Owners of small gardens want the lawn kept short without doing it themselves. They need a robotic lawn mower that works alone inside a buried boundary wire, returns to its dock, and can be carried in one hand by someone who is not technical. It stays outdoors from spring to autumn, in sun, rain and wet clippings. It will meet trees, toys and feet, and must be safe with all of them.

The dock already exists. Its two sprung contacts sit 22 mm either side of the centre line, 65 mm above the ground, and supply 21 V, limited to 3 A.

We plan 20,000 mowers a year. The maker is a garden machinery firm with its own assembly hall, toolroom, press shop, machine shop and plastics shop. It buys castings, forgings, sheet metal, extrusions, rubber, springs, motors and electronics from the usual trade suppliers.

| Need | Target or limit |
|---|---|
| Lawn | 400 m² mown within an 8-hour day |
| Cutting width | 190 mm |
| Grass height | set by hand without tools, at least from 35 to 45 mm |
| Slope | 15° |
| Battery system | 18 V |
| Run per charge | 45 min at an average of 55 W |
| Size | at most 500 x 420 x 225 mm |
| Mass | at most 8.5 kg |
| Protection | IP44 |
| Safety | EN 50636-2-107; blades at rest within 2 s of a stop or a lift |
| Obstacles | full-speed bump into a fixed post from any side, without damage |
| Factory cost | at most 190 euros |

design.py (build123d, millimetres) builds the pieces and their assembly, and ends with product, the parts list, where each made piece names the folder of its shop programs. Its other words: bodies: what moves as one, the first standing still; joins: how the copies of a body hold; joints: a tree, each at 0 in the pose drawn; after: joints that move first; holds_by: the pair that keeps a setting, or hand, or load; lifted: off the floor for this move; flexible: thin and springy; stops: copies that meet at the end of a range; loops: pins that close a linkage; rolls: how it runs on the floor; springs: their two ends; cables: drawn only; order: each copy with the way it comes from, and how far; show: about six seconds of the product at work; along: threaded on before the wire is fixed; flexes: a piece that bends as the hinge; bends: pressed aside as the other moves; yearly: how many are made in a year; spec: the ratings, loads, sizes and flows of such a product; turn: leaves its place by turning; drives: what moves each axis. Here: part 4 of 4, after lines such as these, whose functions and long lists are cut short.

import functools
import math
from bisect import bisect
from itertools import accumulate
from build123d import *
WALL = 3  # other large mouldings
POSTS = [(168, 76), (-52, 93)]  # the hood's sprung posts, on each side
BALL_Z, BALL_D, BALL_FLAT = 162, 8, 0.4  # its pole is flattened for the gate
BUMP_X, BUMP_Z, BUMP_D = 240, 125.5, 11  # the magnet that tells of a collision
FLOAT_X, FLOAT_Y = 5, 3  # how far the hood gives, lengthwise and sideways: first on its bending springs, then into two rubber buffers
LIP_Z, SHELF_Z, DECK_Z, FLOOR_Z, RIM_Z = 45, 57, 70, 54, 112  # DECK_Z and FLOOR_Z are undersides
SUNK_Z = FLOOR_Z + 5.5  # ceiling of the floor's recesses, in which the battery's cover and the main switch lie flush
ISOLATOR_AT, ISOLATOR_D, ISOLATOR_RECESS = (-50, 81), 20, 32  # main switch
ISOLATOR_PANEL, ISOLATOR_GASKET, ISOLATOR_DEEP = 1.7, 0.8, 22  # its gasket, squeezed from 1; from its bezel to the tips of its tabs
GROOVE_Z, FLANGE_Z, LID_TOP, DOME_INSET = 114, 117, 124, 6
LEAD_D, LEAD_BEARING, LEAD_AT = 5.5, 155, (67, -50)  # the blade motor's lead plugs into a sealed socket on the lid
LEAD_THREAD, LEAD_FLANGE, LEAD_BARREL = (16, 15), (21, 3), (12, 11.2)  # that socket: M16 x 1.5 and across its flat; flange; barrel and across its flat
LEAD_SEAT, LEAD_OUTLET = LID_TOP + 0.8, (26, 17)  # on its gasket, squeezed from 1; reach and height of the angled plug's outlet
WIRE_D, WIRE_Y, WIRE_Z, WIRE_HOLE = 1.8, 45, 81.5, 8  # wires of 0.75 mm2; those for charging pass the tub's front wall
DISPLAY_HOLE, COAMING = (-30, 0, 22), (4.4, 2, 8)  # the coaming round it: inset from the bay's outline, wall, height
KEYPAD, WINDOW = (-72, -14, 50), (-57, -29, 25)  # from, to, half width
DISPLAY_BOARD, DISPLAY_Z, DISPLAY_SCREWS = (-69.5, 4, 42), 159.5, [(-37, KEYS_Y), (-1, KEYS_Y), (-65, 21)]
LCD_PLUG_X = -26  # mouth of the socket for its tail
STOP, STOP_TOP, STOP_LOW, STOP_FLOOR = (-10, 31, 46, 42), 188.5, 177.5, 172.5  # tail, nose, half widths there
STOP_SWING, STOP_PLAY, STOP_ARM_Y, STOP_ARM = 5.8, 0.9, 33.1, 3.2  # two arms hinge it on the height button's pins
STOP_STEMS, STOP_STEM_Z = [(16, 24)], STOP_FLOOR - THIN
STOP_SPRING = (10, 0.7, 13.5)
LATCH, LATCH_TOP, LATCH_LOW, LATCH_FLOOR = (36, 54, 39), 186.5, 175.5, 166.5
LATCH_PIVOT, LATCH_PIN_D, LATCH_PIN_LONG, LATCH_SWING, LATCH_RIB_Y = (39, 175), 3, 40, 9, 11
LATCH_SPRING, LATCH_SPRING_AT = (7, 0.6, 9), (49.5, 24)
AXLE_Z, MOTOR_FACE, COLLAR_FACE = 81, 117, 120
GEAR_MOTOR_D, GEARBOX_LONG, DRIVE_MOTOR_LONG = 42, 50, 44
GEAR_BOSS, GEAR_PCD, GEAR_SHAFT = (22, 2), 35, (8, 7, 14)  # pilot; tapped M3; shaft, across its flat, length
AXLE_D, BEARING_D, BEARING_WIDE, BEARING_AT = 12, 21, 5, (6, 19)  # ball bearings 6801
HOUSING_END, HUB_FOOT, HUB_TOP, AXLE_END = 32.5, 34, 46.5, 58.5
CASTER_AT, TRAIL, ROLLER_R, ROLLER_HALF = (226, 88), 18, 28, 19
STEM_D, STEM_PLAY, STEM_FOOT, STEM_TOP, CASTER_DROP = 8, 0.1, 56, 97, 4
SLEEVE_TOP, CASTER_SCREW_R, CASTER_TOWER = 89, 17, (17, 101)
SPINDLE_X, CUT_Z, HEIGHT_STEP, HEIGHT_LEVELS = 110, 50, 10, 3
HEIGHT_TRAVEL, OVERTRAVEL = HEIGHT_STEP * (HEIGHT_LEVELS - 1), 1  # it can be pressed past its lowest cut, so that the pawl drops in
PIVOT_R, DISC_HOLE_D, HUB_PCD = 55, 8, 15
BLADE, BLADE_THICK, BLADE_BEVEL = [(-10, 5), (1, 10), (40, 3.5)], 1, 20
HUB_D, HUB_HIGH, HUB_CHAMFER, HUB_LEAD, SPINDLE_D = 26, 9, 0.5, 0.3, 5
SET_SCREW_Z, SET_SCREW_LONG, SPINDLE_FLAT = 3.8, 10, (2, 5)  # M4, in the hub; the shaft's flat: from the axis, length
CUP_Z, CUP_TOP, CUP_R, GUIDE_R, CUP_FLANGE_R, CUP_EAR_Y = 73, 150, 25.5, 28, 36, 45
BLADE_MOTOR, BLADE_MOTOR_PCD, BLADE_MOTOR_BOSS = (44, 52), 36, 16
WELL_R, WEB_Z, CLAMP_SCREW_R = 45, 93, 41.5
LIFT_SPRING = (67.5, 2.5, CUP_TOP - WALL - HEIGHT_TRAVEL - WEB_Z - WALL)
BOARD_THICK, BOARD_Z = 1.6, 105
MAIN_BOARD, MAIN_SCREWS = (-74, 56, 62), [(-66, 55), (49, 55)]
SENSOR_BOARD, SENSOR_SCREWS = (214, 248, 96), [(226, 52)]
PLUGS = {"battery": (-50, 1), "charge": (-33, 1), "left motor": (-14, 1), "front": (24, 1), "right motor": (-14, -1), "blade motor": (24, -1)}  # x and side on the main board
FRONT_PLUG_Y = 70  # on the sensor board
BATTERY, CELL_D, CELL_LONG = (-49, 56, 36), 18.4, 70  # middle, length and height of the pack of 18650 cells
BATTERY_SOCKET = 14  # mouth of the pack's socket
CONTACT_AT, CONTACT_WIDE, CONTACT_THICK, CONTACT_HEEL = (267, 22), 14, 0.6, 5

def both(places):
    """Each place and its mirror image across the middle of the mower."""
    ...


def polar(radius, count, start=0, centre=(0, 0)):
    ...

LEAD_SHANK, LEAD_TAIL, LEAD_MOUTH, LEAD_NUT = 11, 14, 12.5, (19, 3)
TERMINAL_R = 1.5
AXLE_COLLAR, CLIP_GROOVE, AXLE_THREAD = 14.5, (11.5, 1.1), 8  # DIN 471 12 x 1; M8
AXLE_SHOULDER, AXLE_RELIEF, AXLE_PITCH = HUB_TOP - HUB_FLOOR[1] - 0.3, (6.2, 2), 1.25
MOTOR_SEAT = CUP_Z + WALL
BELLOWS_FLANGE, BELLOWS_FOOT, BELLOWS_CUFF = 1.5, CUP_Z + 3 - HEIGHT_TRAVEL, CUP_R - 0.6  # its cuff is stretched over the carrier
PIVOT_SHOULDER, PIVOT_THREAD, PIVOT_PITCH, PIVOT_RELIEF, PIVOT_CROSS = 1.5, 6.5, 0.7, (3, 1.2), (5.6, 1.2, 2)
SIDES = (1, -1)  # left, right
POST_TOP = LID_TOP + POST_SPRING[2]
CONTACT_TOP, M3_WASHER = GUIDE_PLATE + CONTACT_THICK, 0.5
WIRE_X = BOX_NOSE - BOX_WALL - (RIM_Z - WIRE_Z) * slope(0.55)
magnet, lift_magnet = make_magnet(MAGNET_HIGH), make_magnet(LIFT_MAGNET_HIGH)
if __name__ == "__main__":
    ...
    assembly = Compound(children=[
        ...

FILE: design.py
        Pos(BUMP_X, 0, BUMP_Z) * magnet,  # Bump magnet-1
    ])


# ---------------------------------------------------------------- product
def made(folder, material, finish, **more):
    return {"folder": folder, "material": material, "finish": finish, **more}


def bought(name, material, finish, grams, **more):
    return {"bought": name, "material": material, "finish": finish, "grams": grams, **more}


def thread(d, pitch, start, end, male=False):
    return {"male": male, "d": d, "pitch": pitch, "from": list(start), "to": list(end)}


def copies(name, *numbers):
    """Copies 1 to n of a piece, or from the first number to the second."""
    return [f"{name}-{k}" for k in range(numbers[0] if len(numbers) > 1 else 1, numbers[-1] + 1)]


def put(names, way=None, travel=None, **more):
    step = {"put": [names] if isinstance(names, str) else names, **more}
    return {**step, "from": list(way), "travel": travel} if way else step


def cable(d, finish, *points):
    return {"d": d, "finish": finish, "through": [[body, list(at), list(way)] for body, at, way in points]}


UP, DOWN, AHEAD, BACK, LEFT, RIGHT = (0, 0, 1), (0, 0, -1), (1, 0, 0), (-1, 0, 0), (0, 1, 0), (0, -1, 0)
GREY, DARK, BLACK = "#4b4a4e plastic", "#3a393d plastic", "#222224 plastic"
HANDS = [(1, "left", 1), (2, "right", -1)]
GEAR_MOTOR = "brushless planetary gear motor 42 mm, 18 V 15 W, 100:1, 45 rpm, 2 N m, Hall encoder"
BALL_BEARING = "sealed ball bearing 6801-2RS, 12 x 21 x 5"
BLADE_DRIVE = "brushless motor 44 mm, 18 V 50 W, 3500 rpm, two ball bearings, Hall sensors, thermistor, IP54, shaft with a flat and a clip groove"
LEAD_CONNECTOR = "sealed connector with 3 poles of 15 A and 6 signal poles, IP67"
POST_BEND_Z = (LID_TOP + POST_TOP) / 2
POST_SWING = round(math.degrees(math.asin(FLOAT_X / (BALL_Z - POST_BEND_Z))), 1)
PLUG_Z, TAB_Z, LCD_TAIL_Z = BOARD_Z + BOARD_THICK + 3.5, SUNK_Z - ISOLATOR_GASKET + ISOLATOR_DEEP, DISPLAY_Z + BOARD_THICK + 1


def plug(name, along=0):
    x, side = PLUGS[name]
    return "chassis", (x + along, side * MAIN_BOARD[2], PLUG_Z), (0, -side, 0)


def drive_steps(k, side):
    out, inward = (0, side, 0), (0, -side, 0)
    rings = [[f"Bearing outer ring-{n}", f"Bearing inner ring-{n}"] for n in (2 * k - 1, 2 * k)]
    return [
        # The inner bearing is pressed onto the axle first. The outer one follows in the housing, by both rings, with the axle's collar on the anvil.
        {"group": f"axle {k}", "steps": [put(f"Axle-{k}"), put(rings[0], out, 55)]},
        {"group": f"drive {k}", "steps": [
            put(f"Bearing housing-{k}"), put(f"@axle {k}", inward, 62), put(rings[1], out, 42), put(f"Circlip-{k}", out, 38),
            put(f"Lip seal-{k}", out, 38), put([f"Gear motor-{k}", f"Gear motor shaft-{k}"], inward, 20), put(copies("Sealing washer", 4 * k - 3, 4 * k), out, 40),
            put(copies("Gear motor screw", 4 * k - 3, 4 * k), out, 40), put(f"Housing seal-{k}", inward, 105)]},
        put(f"@drive {k}", out, 160), put(copies("Housing screw", 4 * k - 3, 4 * k), out, 60)]


def caster_steps(k, side):
    return [
        {"group": f"sleeve {k}", "steps": [put(f"Caster sleeve-{k}"), put(f"Caster bush-{2 * k - 1}", DOWN, 15), put(f"Caster bush-{2 * k}", UP, 10)]},
        {"group": f"caster {k}", "steps": [
            put(f"Caster stem-{k}"), put(f"Caster fork-{k}", DOWN, 20),  # the fork is moulded on
            put(f"@sleeve {k}", UP, 35), put(f"Stem clip-{k}", BACK, 15), put(f"Lift magnet-{k}", UP, 8)]},
        put(f"@caster {k}", DOWN, 80), put(copies("Caster screw", 2 * k - 1, 2 * k), DOWN, 60),
        {"group": f"roller {k}", "steps": [put(f"Roller half-{2 * k - 1}"), put(f"Roller half-{2 * k}", (0, side, 0), 10)]},
        put(f"@roller {k}", DOWN, 40), put(f"Roller pin-{k}", (0, side, 0), 60), put(f"Pin clip-{k}", BACK, 12)]


def wheel_steps(k, side):
    out = (0, side, 0)
    return [{"group": f"wheel {k}", "steps": [put(f"Wheel-{k}"), put(f"Tyre-{k}", out, 45), put(f"Wheel hub-{k}", (0, -side, 0), 25)]},  # the tyre is moulded on
            put(f"@wheel {k}", out, 45), put(f"Wheel washer-{k}", out, 20), put(f"Wheel nut-{k}", out, 20), put(f"Wheel cap-{k}", out, 20)]


def lead_point(radius, z):
    return (*polar(radius, 1, LEAD_BEARING, (SPINDLE_X, 0))[0], z - HEIGHT_TRAVEL)


LEAD_WAY, LEAD_Z = (*polar(1, 1, LEAD_BEARING)[0], 0), CUP_TOP - WALL + LEAD_D / 2 + 0.15

product = {
    "name": "Robotic lawn mower, 18 V, 190 mm cut",
    "yearly": 20000,
    "pieces": {
        "Cover": made("cover", "ASA", "#f2efe7 plastic"),
        "Skirt": made("skirt", "PP-GF30", GREY),
        "Top frame": made("top_frame", "ASA", DARK),
        "Top trim": made("top_trim", "ASA", "#b4b4bc plastic"),
        "Post head": made("post_head", "acetal (POM)", "white plastic"),
        "Post socket": made("post_socket", "rubber EPDM", "black rubber"),
        "Post boot": made("post_boot", "rubber EPDM", "black rubber"),
        "Buffer": made("buffer", "rubber EPDM", "black rubber"),
        "Post spring": made("post_spring", "stainless steel 304", "stainless steel"),
        "Tub": made("tub", "PBT-GF30", DARK),
        "Tail": made("tail", "PP-GF30", GREY),
        "Left arch": made("left_arch", "PP-GF30", GREY),
        "Right arch": made("right_arch", "PP-GF30", GREY),
        "Lid": made("lid", "PBT-GF30", BLACK),
        "Lid seal": made("lid_seal", "foam", "black foam"),
        "Wire grommet": made("wire_grommet", "rubber EPDM", "black rubber"),
        "Battery cover": made("battery_cover", "PBT-GF30", DARK),
        "Hatch seal": made("hatch_seal", "foam", "black foam"),
        "Battery pad": made("battery_pad", "foam", "black foam"),
        "Battery strap": made("battery_strap", "PBT-GF30", BLACK),
        "Dock guide": made("dock_guide", "PP-GF30", DARK),
        "Charging contact": made("contact", "phosphor bronze", "nickel"),
        "Main board": made("main_board", "FR4", "green"),
        "Sensor board": made("sensor_board", "FR4", "green"),
        "Display board": made("display_board", "FR4", "green"),
        "Console": made("console", "ASA", DARK),
        "Bay gasket": made("bay_gasket", "foam", "black foam"),
        "Keypad film": made("keypad_film", "PET", "#2c2c30 plastic"),
        "Pane": made("pane", "PC", "clear"),
        "Key strip": made("key_strip", "silicone", "#c9cbd2 plastic"),
        "Stop button": made("stop_button", "ASA", "#e0242c plastic"),
        "Stop spring": made("stop_spring", "stainless steel 304", "stainless steel"),
        "Height button": made("height_button", "acetal (POM)", GREY),
        "Latch spring": made("latch_spring", "stainless steel 304", "stainless steel"),
        "Bearing housing": made("bearing_housing", "PBT-GF30", BLACK),
        "Axle": made("axle", "stainless steel 303", "stainless steel", threads=[thread(AXLE_THREAD, AXLE_PITCH, (0, 0, AXLE_SHOULDER + AXLE_RELIEF[1]), (0, 0, AXLE_END), True)]),
        "Wheel hub": made("wheel_hub", "cold-heading steel C10C", "zinc steel"),
        "Wheel": made("wheel", "PP-GF30", GREY),
        "Tyre": made("tyre", "TPE", "#48474a plastic"),
        "Wheel cap": made("wheel_cap", "PP", GREY),
        "Caster fork": made("caster_fork", "PA6-GF30", DARK),
        "Roller half": made("roller_half", "PA6", "#2e2d30 plastic"),
        "Caster stem": made("caster_stem", "stainless steel 304", "stainless steel"),
        "Caster sleeve": made("caster_sleeve", "PA6-GF30", BLACK),
        "Carrier": made("carrier", "PBT-GF30", BLACK),
        "Height pad": made("height_pad", "PBT-GF30", DARK),
        "Lift spring": made("lift_spring", "stainless steel 304", "stainless steel"),
        "Bellows": made("bellows", "rubber EPDM", "black rubber"),
        "Clamp ring": made("clamp_ring", "PP-GF30", BLACK),
        "Hub": made("hub", "aluminium 6061-T6", "aluminium", threads=[*(thread(4, 0.7, (x, y, 0), (x, y, HUB_HIGH)) for x, y in polar(HUB_PCD / 2, 3, 30)),
                                                                      thread(4, 0.7, (0, HUB_D / 2, SET_SCREW_Z), (0, SPINDLE_D / 2, SET_SCREW_Z))]),
        "Disc": made("disc", "PA6-GF30", BLACK),
        "Blade": made("blade", "stainless steel 420", "stainless steel"),
        "Blade screw": made("blade_screw", "bolt steel 23MnB4", "zinc steel", threads=[thread(4, PIVOT_PITCH, (0, 0, -PIVOT_SHOULDER - PIVOT_RELIEF[1]), (0, 0, -PIVOT_SHOULDER - PIVOT_THREAD), True)]),
        "Gear motor": bought(GEAR_MOTOR, "steel", "steel", 660, threads=[thread(3, 0.5, (x, y, 0), (x, y, -7)) for x, y in polar(GEAR_PCD / 2, 4)]),
        "Gear motor shaft": bought(GEAR_MOTOR, "steel C45", "steel", 9),
        "Blade motor": bought(BLADE_DRIVE, "zinc steel", "zinc steel", 390, threads=[thread(3, 0.5, (x, y, MOTOR_SEAT), (x, y, MOTOR_SEAT + 7)) for x, y in polar(BLADE_MOTOR_PCD / 2, 4, 45)]),
        "Blade motor shaft": bought(BLADE_DRIVE, "stainless steel", "stainless steel", 6),
        "Battery": bought("lithium-ion battery pack 18 V 2.5 Ah, five 18650 cells, with protection board, thermistor and a 3-pole socket", "cells in a PVC sleeve", "blue plastic", 290),
        "Main switch": bought("waterproof round rocker switch, hole 20, on-off, 24 V 16 A, IP65", "PA6", "black plastic", 6),
        "Switch gasket": bought("flat rubber washer 20 x 23 x 1, epdm", "rubber", "black rubber", 0.1),
        "Lead socket": bought(f"panel socket M16 x 1.5 with a pigtail, of a {LEAD_CONNECTOR}", "PA6", "black plastic", 6, threads=[thread(LEAD_THREAD[0], 1.5, (0, 0, 0), (0, 0, -LEAD_SHANK), True)]),
        "Socket nut": bought("panel nut M16 x 1.5, 19 across flats", "brass, nickel plated", "nickel", 2.8, threads=[thread(LEAD_THREAD[0], 1.5, (0, 0, 0), (0, 0, LEAD_NUT[1]))]),
        "Socket gasket": bought("flat rubber washer 16 x 21 x 1, epdm", "rubber", "black rubber", 0.2),
        "Lead plug": bought(f"moulded angled plug of a {LEAD_CONNECTOR}", "PVC", "black plastic", 8),
        "LCD": bought("graphic LCD 128 x 64, chip on glass, with backlight and a 6-pole flat tail 75 long, 3.3 V", "glass", "#8f9a80 plastic", 14),
        "Breather": bought("self-adhesive vent membrane 12 x 26, acrylic copolymer on nylon fleece", "PA6", "white plastic", 0.1),
        "Bearing outer ring": bought(BALL_BEARING, "steel", "steel", 4),
        "Bearing inner ring": bought(BALL_BEARING, "steel", "steel", 2),
        "Circlip": bought("shaft circlip DIN 471 12 x 1", "spring steel", "blackened steel", 0.5, flexible=True),
        "Lip seal": bought("rotary shaft seal 12 x 22 x 7, type AS, nbr", "rubber", "black rubber", 4.1),
        "Housing seal": {"bought": "ORING 47x1.5"},
        "Well seal": {"bought": "ORING 90x2.5"},
        "Sealing washer": {"bought": "NYLON M3"},
        "Wave washer": {"bought": "DIN137 M3", "finish": "stainless steel"},
        "Bellows tie": bought("cable tie 3.6 x 300, nylon, 180 N", "pa66", "black plastic", 1, flexible=True),
        "Caster bush": bought("flanged plain bush 8 x 10 x 7.5, flange 15, plastic", "acetal (POM)", "grey plastic", 0.5),
        "Roller pin": bought("clevis pin 6 x 52 with a groove for an E-clip", "stainless steel", "stainless steel", 12),
        "Pin clip": {"bought": "DIN6799 4", "finish": "stainless steel", "flexible": True},
        "Stem clip": {"bought": "DIN6799 7", "finish": "stainless steel", "flexible": True},
        "Ring terminal": bought("bare ring terminal M3, 0.5 to 1 mm2", "tinned copper", "tin", 0.5),
        "Latch pin": bought("grooved pin ISO 8742 3 x 40, third-length centre grooves", "stainless steel", "stainless steel", 2.2),
        "Hub clip": {"bought": "DIN6799 3.2", "finish": "stainless steel", "flexible": True},
        "Wheel washer": bought("large washer ISO 7093 M8", "mild steel", "zinc steel", 6.2),
        "Keeper washer": bought("large washer ISO 7093 M4", "stainless steel", "stainless steel", 0.8),
        "Wheel nut": {"bought": "ISO7040 M8"},
        "Stop washer": bought("large washer ISO 7093 M3", "stainless steel", "stainless steel", 0.3),
        "Blade insert": {"bought": "INSERT M4x6"},
        # The blade screws and all metric screws carry a thread-locking patch.
        "Hub screw": {"bought": "ISO4026 M4x10", "finish": "stainless steel"},
        "Disc screw": {"bought": "ISO7380 M4x10", "finish": "stainless steel"},
        "Arch screw": {"bought": "TAPPING 3.9x16", "finish": "stainless steel"},
        "Contact screw": {"bought": "TAPPING 2.9x13", "finish": "stainless steel"},
        "Well screw": {"bought": "TAPPING 2.9x16", "finish": "stainless steel"},
        "Lift magnet": {"bought": "MAGNET 8x3"},
        **{f"{name} magnet": {"bought": "MAGNET 8x6"} for name in ("Stop", "Bump")},  # each with its south pole toward its sensor
        **{f"{name} screw": {"bought": "ISO7045 M3x8", "finish": "stainless steel"} for name in ("Gear motor", "Blade motor")},
        **{f"{name} screw": {"bought": "TAPPING 3.9x13", "finish": "stainless steel"} for name in ("Tail", "Housing", "Strap", "Lid", "Console", "Keeper")},
        **{f"{name} screw": {"bought": "TAPPING 2.9x9.5", "finish": "stainless steel"} for name in ("Caster", "Board", "Pad", "Clamp", "Display", "Stop", "Hood", "Hatch")},
    },
    "bodies": {
        "chassis": ["Tub-1"],
        "hood": ["Cover-1", "Skirt-1", "Top frame-1", "Top trim-1", "Bump magnet-1", *copies("Hood screw", 8), *copies("Post socket", 4)],
        **{f"hood post {k}": [f"Post head-{k}"] for k in (1, 2, 3, 4)},
        **{f"{hand} wheel": [f"{name}-{k}" for name in ("Axle", "Gear motor shaft", "Circlip", "Wheel hub", "Wheel", "Tyre", "Wheel washer", "Wheel nut", "Wheel cap")] + copies("Bearing inner ring", 2 * k - 1, 2 * k) for k, hand, _ in HANDS},
        **{f"{hand} caster": [f"{name}-{k}" for name in ("Caster fork", "Caster stem", "Stem clip", "Lift magnet", "Roller pin", "Pin clip")] for k, hand, _ in HANDS},
        **{f"{hand} roller": copies("Roller half", 2 * k - 1, 2 * k) for k, hand, _ in HANDS},
        # Only the bellows' cuff moves with the carrier; its flange is clamped to the tub
        "carrier": ["Carrier-1", "Bellows-1", "Bellows tie-1", "Height pad-1", "Blade motor-1", *copies("Blade motor screw", 4), *copies("Pad screw", 2)],
        "disc": ["Blade motor shaft-1", "Hub-1", "Hub screw-1", "Hub clip-1", "Disc-1", *copies("Disc screw", 3), *copies("Blade insert", 3), *copies("Blade screw", 3)],
        **{f"blade {k}": [f"Blade-{k}"] for k in (1, 2, 3)},
        "stop button": ["Stop button-1", "Stop magnet-1", *copies("Stop washer", 2), *copies("Stop screw", 2)],
        "height button": ["Height button-1"],
    },
    "joins": [
        ["Breather-1", "Tub-1", "glue"], ["Breather-2", "Lid-1", "glue"], ["Main switch-1", "Tub-1", "snap"], ["Bellows-1", "Carrier-1", "press"], ["Bellows tie-1", "Bellows-1", "clamp"],
        ["Top frame-1", "Cover-1", "glue"], ["Top trim-1", "Top frame-1", "glue"], ["Bump magnet-1", "Cover-1", "glue"],
        ["Pane-1", "Console-1", "glue"], ["Keypad film-1", "Console-1", "glue"], ["LCD-1", "Console-1", "glue"], ["Stop magnet-1", "Stop button-1", "glue"],
        ["Lead plug-1", "Lead socket-1", "press"], ["Hub clip-1", "Blade motor shaft-1", "snap"], ["Bay gasket-1", "Lid-1", "glue"], ["Lid seal-1", "Lid-1", "glue"], ["Hatch seal-1", "Battery cover-1", "glue"], ["Battery pad-1", "Battery strap-1", "glue"],
        *[[f"Blade insert-{k}", "Disc-1", "press"] for k in (1, 2, 3)],  # knurled and melted in
        # The posts' springs are screwed onto their spigots
        *[join for k in (1, 2, 3, 4) for join in (
            [f"Post socket-{k}", "Cover-1", "glue"], [f"Post head-{k}", f"Post spring-{k}", "press"], [f"Post spring-{k}", "Lid-1", "press"], [f"Post boot-{k}", "Lid-1", "press"],
            [f"Bearing outer ring-{k}", f"Bearing housing-{(k + 1) // 2}", "press"], [f"Bearing inner ring-{k}", f"Axle-{(k + 1) // 2}", "press"],
            [f"Caster bush-{k}", f"Caster sleeve-{(k + 1) // 2}", "press"])],
        *[join for k in (1, 2) for join in (
            [f"Lip seal-{k}", f"Bearing housing-{k}", "press"], [f"Tyre-{k}", f"Wheel-{k}", "overmould"], [f"Wheel cap-{k}", f"Wheel-{k}", "snap"], [f"Circlip-{k}", f"Axle-{k}", "snap"],
            [f"Caster fork-{k}", f"Caster stem-{k}", "overmould"], [f"Lift magnet-{k}", f"Caster stem-{k}", "glue"], [f"Stem clip-{k}", f"Caster stem-{k}", "snap"],
            [f"Pin clip-{k}", f"Roller pin-{k}", "snap"], [f"Roller half-{2 * k - 1}", f"Roller half-{2 * k}", "weld"], [f"Wire grommet-{k}", "Tub-1", "snap"],
            [f"Latch pin-{k}", "Console-1", "press"], [f"Wheel hub-{k}", f"Wheel-{k}", "press"], [f"Buffer-{k}", "Lid-1", "press"])],
    ],
    "joints": [
        *[joint for k, hand, side in HANDS for joint in (
            {"name": f"{hand} wheel", "type": "hinge", "on": "chassis", "moves": f"{hand} wheel", "at": [0, side * (MOTOR_FACE + BEARING_AT[1]), AXLE_Z], "axis": [0, 1, 0]},
            {"name": f"{hand} caster", "type": "turn-slide", "on": "chassis", "moves": f"{hand} caster", "at": [CASTER_AT[0], side * CASTER_AT[1], SLEEVE_TOP - 9], "axis": [0, 0, 1],
             "range": {"slide": [-CASTER_DROP, 0], "turn": [-180, 180]}, "lifted": True},
            {"name": f"{hand} roller", "type": "hinge", "on": f"{hand} caster", "moves": f"{hand} roller", "at": [CASTER_AT[0] - TRAIL, side * CASTER_AT[1], ROLLER_R], "axis": [0, 1, 0]})],
        {"name": "height button", "type": "hinge", "on": "chassis", "moves": "height button", "at": [LATCH_PIVOT[0], 0, LATCH_PIVOT[1]], "axis": [0, 1, 0], "range": [0, LATCH_SWING]},
        {"name": "cutting height", "type": "slide", "on": "chassis", "moves": "carrier", "at": [SPINDLE_X, 0, RIM_Z], "axis": [0, 0, 1], "range": [-OVERTRAVEL, HEIGHT_TRAVEL],
         "after": {"height button": LATCH_SWING}, "holds_by": ["Height button-1", "Height pad-1"]},
        {"name": "spindle", "type": "hinge", "on": "carrier", "moves": "disc", "at": [SPINDLE_X, 0, MOTOR_SEAT + 10 - HEIGHT_TRAVEL], "axis": [0, 0, 1]},
        *[{"name": f"blade {k}", "type": "hinge", "on": "disc", "moves": f"blade {k}", "at": [x, y, CUT_Z - HEIGHT_TRAVEL + BLADE_THICK / 2], "axis": [0, 0, 1]} for k, (x, y) in enumerate(polar(PIVOT_R, 3, 0, (SPINDLE_X, 0)), 1)],
        {"name": "stop button", "type": "hinge", "on": "chassis", "moves": "stop button", "at": [LATCH_PIVOT[0], 0, LATCH_PIVOT[1]], "axis": [0, 1, 0], "range": [-STOP_SWING, 0]},
        # The posts' springs bend any way, so the hood also gives FLOAT_Y sideways; only its lengthwise float is jointed
        *[{"name": f"hood post {k}", "type": "hinge", "on": "chassis", "moves": f"hood post {k}", "at": [x, y, POST_BEND_Z], "axis": [0, 1, 0], "range": [-POST_SWING, POST_SWING],
           "flexes": f"Post spring-{k}"} for k, (x, y) in enumerate(both(POSTS), 1)],
        {"name": "hood", "type": "ball", "on": "hood post 1", "moves": "hood", "at": [*POSTS[0], BALL_Z], "axis": [0, 0, 1], "range": [-POST_SWING, POST_SWING]},
    ],
    "loops": [{"type": "ball", "between": ["hood", f"hood post {k}"], "at": [x, y, BALL_Z], "axis": [0, 0, 1]} for k, (x, y) in enumerate(both(POSTS)[1:], 2)],
    "stops": [
        {"joint": "cutting height", "at": HEIGHT_TRAVEL, "between": ["Height pad-1", "Console-1"]},
        {"joint": "cutting height", "at": -OVERTRAVEL, "between": ["Carrier-1", "Tub-1"]},
        {"joint": "height button", "at": 0, "between": ["Height button-1", "Height pad-1"]},
        {"joint": "height button", "at": LATCH_SWING, "between": ["Height button-1", "Console-1"]},
        {"joint": "stop button", "at": 0, "between": ["Stop washer-1", "Console-1"]},
        {"joint": "stop button", "at": -STOP_SWING, "between": ["Stop button-1", "Console-1"]},
        *[{"joint": "hood post 1", "at": end, "between": ["Cover-1", "Buffer-1"]} for end in (-POST_SWING, POST_SWING)],
        *[stop for k, hand, _ in HANDS for stop in (
            {"joint": f"{hand} caster.slide", "at": 0, "between": [f"Caster fork-{k}", f"Caster bush-{2 * k - 1}"]},
            {"joint": f"{hand} caster.slide", "at": -CASTER_DROP, "between": [f"Stem clip-{k}", f"Caster bush-{2 * k}"]})],
    ],
    "springs": [
        {"copy": "Lift spring-1", "from": ["chassis", [SPINDLE_X, 0, WEB_Z + WALL]], "to": ["carrier", [SPINDLE_X, 0, WEB_Z + WALL + LIFT_SPRING[2]]]},
        {"copy": "Bellows-1", "from": ["carrier", [SPINDLE_X, 0, BELLOWS_FOOT - 6]], "to": ["chassis", [SPINDLE_X, 0, WEB_Z]]},
        {"copy": "Latch spring-1", "from": ["chassis", [*LATCH_SPRING_AT, LATCH_FLOOR]], "to": ["height button", [*LATCH_SPRING_AT, LATCH_FLOOR + LATCH_SPRING[2]]]},
        *[{"copy": f"Stop spring-{k}", "from": ["chassis", [x, y, STOP_FLOOR]], "to": ["stop button", [x, y, STOP_FLOOR + STOP_SPRING[2]]]} for k, (x, y) in enumerate(both(STOP_STEMS), 1)],
        *[{"copy": f"Post spring-{k}", "from": ["chassis", [x, y, LID_TOP]], "to": [f"hood post {k}", [x, y, POST_TOP]]} for k, (x, y) in enumerate(both(POSTS), 1)],
    ],
    "bends": [[f"Post boot-{k}", f"Post head-{k}"] for k in (1, 2, 3, 4)] + [[buffer, "Cover-1"] for buffer in copies("Buffer", 2)],
    "drives": [
        *[{"joint": f"{hand} wheel", "by": [f"Gear motor-{k}", f"Gear motor shaft-{k}"], "rated": 2, "peak": 3, "speed": 270} for k, hand, _ in HANDS],
        {"joint": "spindle", "by": ["Blade motor-1", "Blade motor shaft-1"], "rated": 0.12, "peak": 0.2, "speed": 21000},
    ],
    "rolls": {"along": [1, 0, 0], "wheels": [*([f"{hand} wheel", f"Tyre-{k}"] for k, hand, _ in HANDS), *([f"{hand} roller", *copies("Roller half", 2 * k - 1, 2 * k)] for k, hand, _ in HANDS)]},
    # Rails: 18 V from the battery through the main switch, the 10 A fuse and a transistor that either stop channel opens, 8 A at the peak, for the motors;
    # 5 V, 0.5 A from the step-down converter, which diodes feed from the fuse or the dock; 3.3 V, 0.2 A from the regulator. The dock never feeds the motors.
    # 21 V, 3 A from the dock's charger, which limits both, through the contacts, a diode that leaves them dead, a transistor, a shunt and a 5 A fuse to the battery's side of the main switch.
    # The controller sees the dock and the current, and charges only between 0 and 45 C at the pack's thermistor, and until the current has fallen to 0.15 A.
    # Each gear motor (1.5 A peak) has a three-phase bridge on the main board and an eight-core lead for its phases and Hall sensors.
    # So has the blade motor (5 A peak); its phases are 0.75 mm2, and a ninth core brings its thermistor, by which the controller slows it when hot.
    # Loop coils and the Hall sensors for lift and collision sit on the sensor board and report through the front lead.
    # The stop button's magnet raises the field at two Hall sensors on the display board from 20 to 55 mT. Each has a window comparator and a latch on the main board:
    # over 37 mT, or under 10 (magnet lost or reversed, sensor or lead dead), it holds the inputs of all bridges low, which brakes the motors, and cuts their rail until a key is pressed.
    # Each lead ends in a keyed plug; only the blade motor's is drawn
    "cables": [
        cable(WIRE_D, "red plastic", ("chassis", (BATTERY[0] + 23, BATTERY_SOCKET, 86), LEFT), ("chassis", (-27, 44, 88), LEFT), ("chassis", (-38, 70, 97), (-0.6, 1, 0)), ("chassis", (ISOLATOR_AT[0] + 3.5, ISOLATOR_AT[1], TAB_Z), DOWN)),
        *[cable(WIRE_D, "red plastic", ("chassis", (ISOLATOR_AT[0] + 3.5 * way, ISOLATOR_AT[1], TAB_Z), UP), ("chassis", (ISOLATOR_AT[0] + 3.5 * way, ISOLATOR_AT[1], 98), UP), plug("battery", 4.5 * way)) for way in (-1, 1)],
        cable(3.4, "black rubber", ("chassis", (BATTERY[0] + 23, BATTERY_SOCKET, 81), LEFT), ("chassis", (-26, 46, 80), LEFT), ("chassis", (-28, 74, 81), (0, 1, 0.4)), ("chassis", (-42, 92, 100), (-0.6, 0, 1)),
              ("chassis", (PLUGS["battery"][0], 80, PLUG_Z), RIGHT), plug("battery")),
        *[cable(4, "black rubber", ("chassis", (0, side * (MOTOR_FACE - GEARBOX_LONG - DRIVE_MOTOR_LONG), AXLE_Z + 6), (0, -side, 0)), ("chassis", (17, side * 5, 88), AHEAD),
                ("chassis", (34, side * 24, 90), (0, side, 0)), ("chassis", (32, side * 75, 96), (0, side, 0.3)), ("chassis", (8, side * 96, 107), BACK), plug(f"{hand} motor")) for _, hand, side in HANDS],
        cable(LEAD_D, "black rubber", ("carrier", lead_point(3, MOTOR_SEAT + BLADE_MOTOR[1] + 2), UP), ("carrier", lead_point(20, LEAD_Z), LEAD_WAY), ("carrier", lead_point(CUP_FLANGE_R + 8, LEAD_Z), LEAD_WAY),
              ("chassis", (21, -2, 140), RIGHT), ("chassis", (21, -30, 141), RIGHT), ("chassis", (LEAD_AT[0] - LEAD_OUTLET[0], LEAD_AT[1], LEAD_SEAT + LEAD_OUTLET[1]), AHEAD)),
        cable(4.5, "black rubber", ("chassis", (*LEAD_AT, LEAD_SEAT - LEAD_TAIL), DOWN), ("chassis", (66, -68, 96), RIGHT), ("chassis", (46, -92, 108), BACK), plug("blade motor")),
        cable(5, "grey rubber", ("chassis", (SENSOR_BOARD[0], FRONT_PLUG_Y, PLUG_Z), BACK), ("chassis", (130, 96, 108), BACK), ("chassis", (48, 90, 112), BACK), plug("front")),
        # The display's lead, eight cores in a sleeve with two for ground, lies in a loop, so that the console can be lifted and unplugged.
        cable(3.2, "grey plastic", ("chassis", (*DISPLAY_HOLE[:2], BOARD_Z + BOARD_THICK), UP), ("chassis", (*DISPLAY_HOLE[:2], LID_TOP), UP), ("chassis", (-38, 0, 135), BACK), ("chassis", (-58, 0, 135), BACK),
              ("chassis", (-64, 0, 141), UP), ("chassis", (-58, 0, 147), AHEAD), ("chassis", (-37, 0, 147), AHEAD), ("chassis", (*DISPLAY_HOLE[:2], 154), UP), ("chassis", (*DISPLAY_HOLE[:2], DISPLAY_Z), UP)),
        # The LCD's tail is folded twice, and is plugged in while the display board is still outside its bay.
        cable(0.3, "orange plastic", ("chassis", (WINDOW[1] + 3.5, 0, 172), AHEAD), ("chassis", (WINDOW[1] + 6.5, 0, 169.5), DOWN), ("chassis", (WINDOW[1] + 3.5, 0, 167), BACK), ("chassis", (-52, 0, 165.5), BACK),
              ("chassis", (-54, 0, 163.8), DOWN), ("chassis", (-52, 0, LCD_TAIL_Z), AHEAD), ("chassis", (LCD_PLUG_X, 0, LCD_TAIL_Z), AHEAD)),
        *[cable(WIRE_D, colour, ("chassis", (CONTACT_AT[0], side * (CONTACT_AT[1] + 13), CONTACT_TOP + TERMINAL_R), (0, side, 0)), ("chassis", (WIRE_X + 6, side * WIRE_Y, WIRE_Z), BACK),
                ("chassis", (WIRE_X - 2, side * WIRE_Y, WIRE_Z), BACK), ("chassis", (222, side * 40, 95), BACK), ("chassis", (194 + side * 2, 66, 96), LEFT), ("chassis", (160, 100 + side, 98), BACK),
                ("chassis", (50, 100 + side, 100), BACK), ("chassis", (-12, 100 + side, 113), BACK), plug("charge", -1.5 * side))
          for side, colour in zip(SIDES, ("red plastic", "black rubber"))],
    ],
    "order": [
        put("Tub-1"), put("Breather-1", UP, 50), put(copies("Wire grommet", 2), BACK, 12),
        {"group": "switch", "steps": [put("Main switch-1"), put("Switch gasket-1", UP, 25)]}, put("@switch", DOWN, 35),
        *[step for k, _, side in HANDS for step in drive_steps(k, side) + caster_steps(k, side)],
        put("Tail-1", UP, 70), put(copies("Tail screw", 4), DOWN, 30),
        put("Dock guide-1", UP, 45), put(copies("Charging contact", 2), UP, 45), put(copies("Ring terminal", 2), UP, 45), put(copies("Wave washer", 2), UP, 45), put(copies("Contact screw", 2), UP, 55),
        {"group": "strap", "steps": [put("Battery strap-1"), put("Battery pad-1", DOWN, 25)]}, put("@strap", UP, 60), put(copies("Strap screw", 2), UP, 70),
        put(["Main board-1", "Sensor board-1"], UP, 30), put(copies("Board screw", 6), UP, 30),
        {"group": "lid", "steps": [put("Lid-1"), put(["Lid seal-1", "Well seal-1"], DOWN, 10), put(["Socket gasket-1", "Breather-2", "Bay gasket-1", *copies("Buffer", 2)], UP, 15),
                                   put("Lead socket-1", UP, 20), put("Socket nut-1", DOWN, 15)]},
        # The socket's pigtail is plugged into the main board, and the display's lead drawn through its hole, while the lid is ajar.
        put("@lid", UP, 25), put("Left arch-1", LEFT, 70), put("Right arch-1", RIGHT, 70), put(copies("Lid screw", 4) + copies("Arch screw", 4) + copies("Well screw", 3), UP, 80),
        {"group": "cutter", "steps": [
            put("Carrier-1"), put(["Blade motor-1", "Blade motor shaft-1"], UP, 100), put(copies("Blade motor screw", 4), DOWN, 25), put("Hub-1", DOWN, 15), put("Hub clip-1", BACK, 10),
            put("Hub screw-1", LEFT, 30), put("Height pad-1", UP, 15), put(copies("Pad screw", 2), DOWN, 20)]},
        put("Lift spring-1", UP, 40), put("@cutter", UP, 115), put("Keeper washer-1", UP, 15), put("Keeper screw-1", UP, 25), put("Lead plug-1", UP, 15),
        put("Bellows-1", DOWN, 70), put("Clamp ring-1", DOWN, 70), put(copies("Clamp screw", 3), DOWN, 80), put("Bellows tie-1", in_place="tied"),
        {"group": "stop button", "steps": [put("Stop button-1"), put("Stop magnet-1", DOWN, 20)]},
        {"group": "console", "steps": [
            put("Console-1"), put("Pane-1", UP, 15), put("Keypad film-1", UP, 15), put(copies("Stop spring", 2), UP, 15), put("@stop button", UP, 30),
            put(copies("Stop washer", 2), DOWN, 45), put(copies("Stop screw", 2), DOWN, 55), put("LCD-1", DOWN, 60), put(copies("Key strip", 2), DOWN, 60), put("Display board-1", DOWN, 50),
            put(copies("Display screw", 6), DOWN, 50)]},
        put("@console", UP, 60), put(copies("Console screw", 6), UP, 75),
        put("Latch spring-1", UP, 20), put("Height button-1", UP, 45, turn={"at": [LATCH_PIVOT[0], 0, LATCH_PIVOT[1]], "axis": [0, 1, 0], "angle": LATCH_SWING}),
        put("Latch pin-1", LEFT, 45), put("Latch pin-2", RIGHT, 45),
        *[step for k, _, side in HANDS for step in wheel_steps(k, side)],
        put(copies("Post spring", 4), UP, 15), put(copies("Post boot", 4), UP, 40), put(copies("Post head", 4), UP, 15),
        {"group": "hood", "steps": [
            put("Cover-1"), put(copies("Post socket", 4) + ["Bump magnet-1"], DOWN, 40), put("Top frame-1", UP, 25), put("Top trim-1", UP, 15), put("Skirt-1", DOWN, 80),
            put(copies("Hood screw", 8), DOWN, 90)]},
        put("@hood", UP, 140),
        {"group": "disc", "steps": [put("Disc-1"), put(copies("Blade insert", 3), DOWN, 12), put(copies("Blade", 3), DOWN, 10), put(copies("Blade screw", 3), DOWN, 15)]},
        put("@disc", DOWN, 50), put(copies("Disc screw", 3), DOWN, 50),
        {"group": "battery cover", "steps": [put("Battery cover-1"), put("Hatch seal-1", UP, 12)]},
        put("Battery-1", DOWN, 60), put("@battery cover", DOWN, 30), put(copies("Hatch screw", 4), DOWN, 30),
    ],
    "show": [
        {"move": {"height button": LATCH_SWING}, "seconds": 0.3},
        {"move": {"cutting height": HEIGHT_TRAVEL}, "seconds": 0.8},
        {"move": {"height button": 0}, "seconds": 0.3},
        {"move": {"roll": 350, "spindle": -1440}, "seconds": 2.4, "steady": True},
        {"move": {"hood post 1": -POST_SWING, "spindle": -1620}, "seconds": 0.3},
        {"move": {"hood post 1": 0, "roll": 150, "left caster.turn": 180, "right caster.turn": -180, "spindle": -2520}, "seconds": 1.6},
        {"move": {"stop button": -STOP_SWING, "spindle": -2640, "blade 1": -50, "blade 2": -50, "blade 3": -50}, "seconds": 0.5},
    ],
    "spec": {"size": [445, 364, 202], "grams": 7600, "volts": 18, "watts": 55, "ip": 44, "run_hours": 0.75},
}
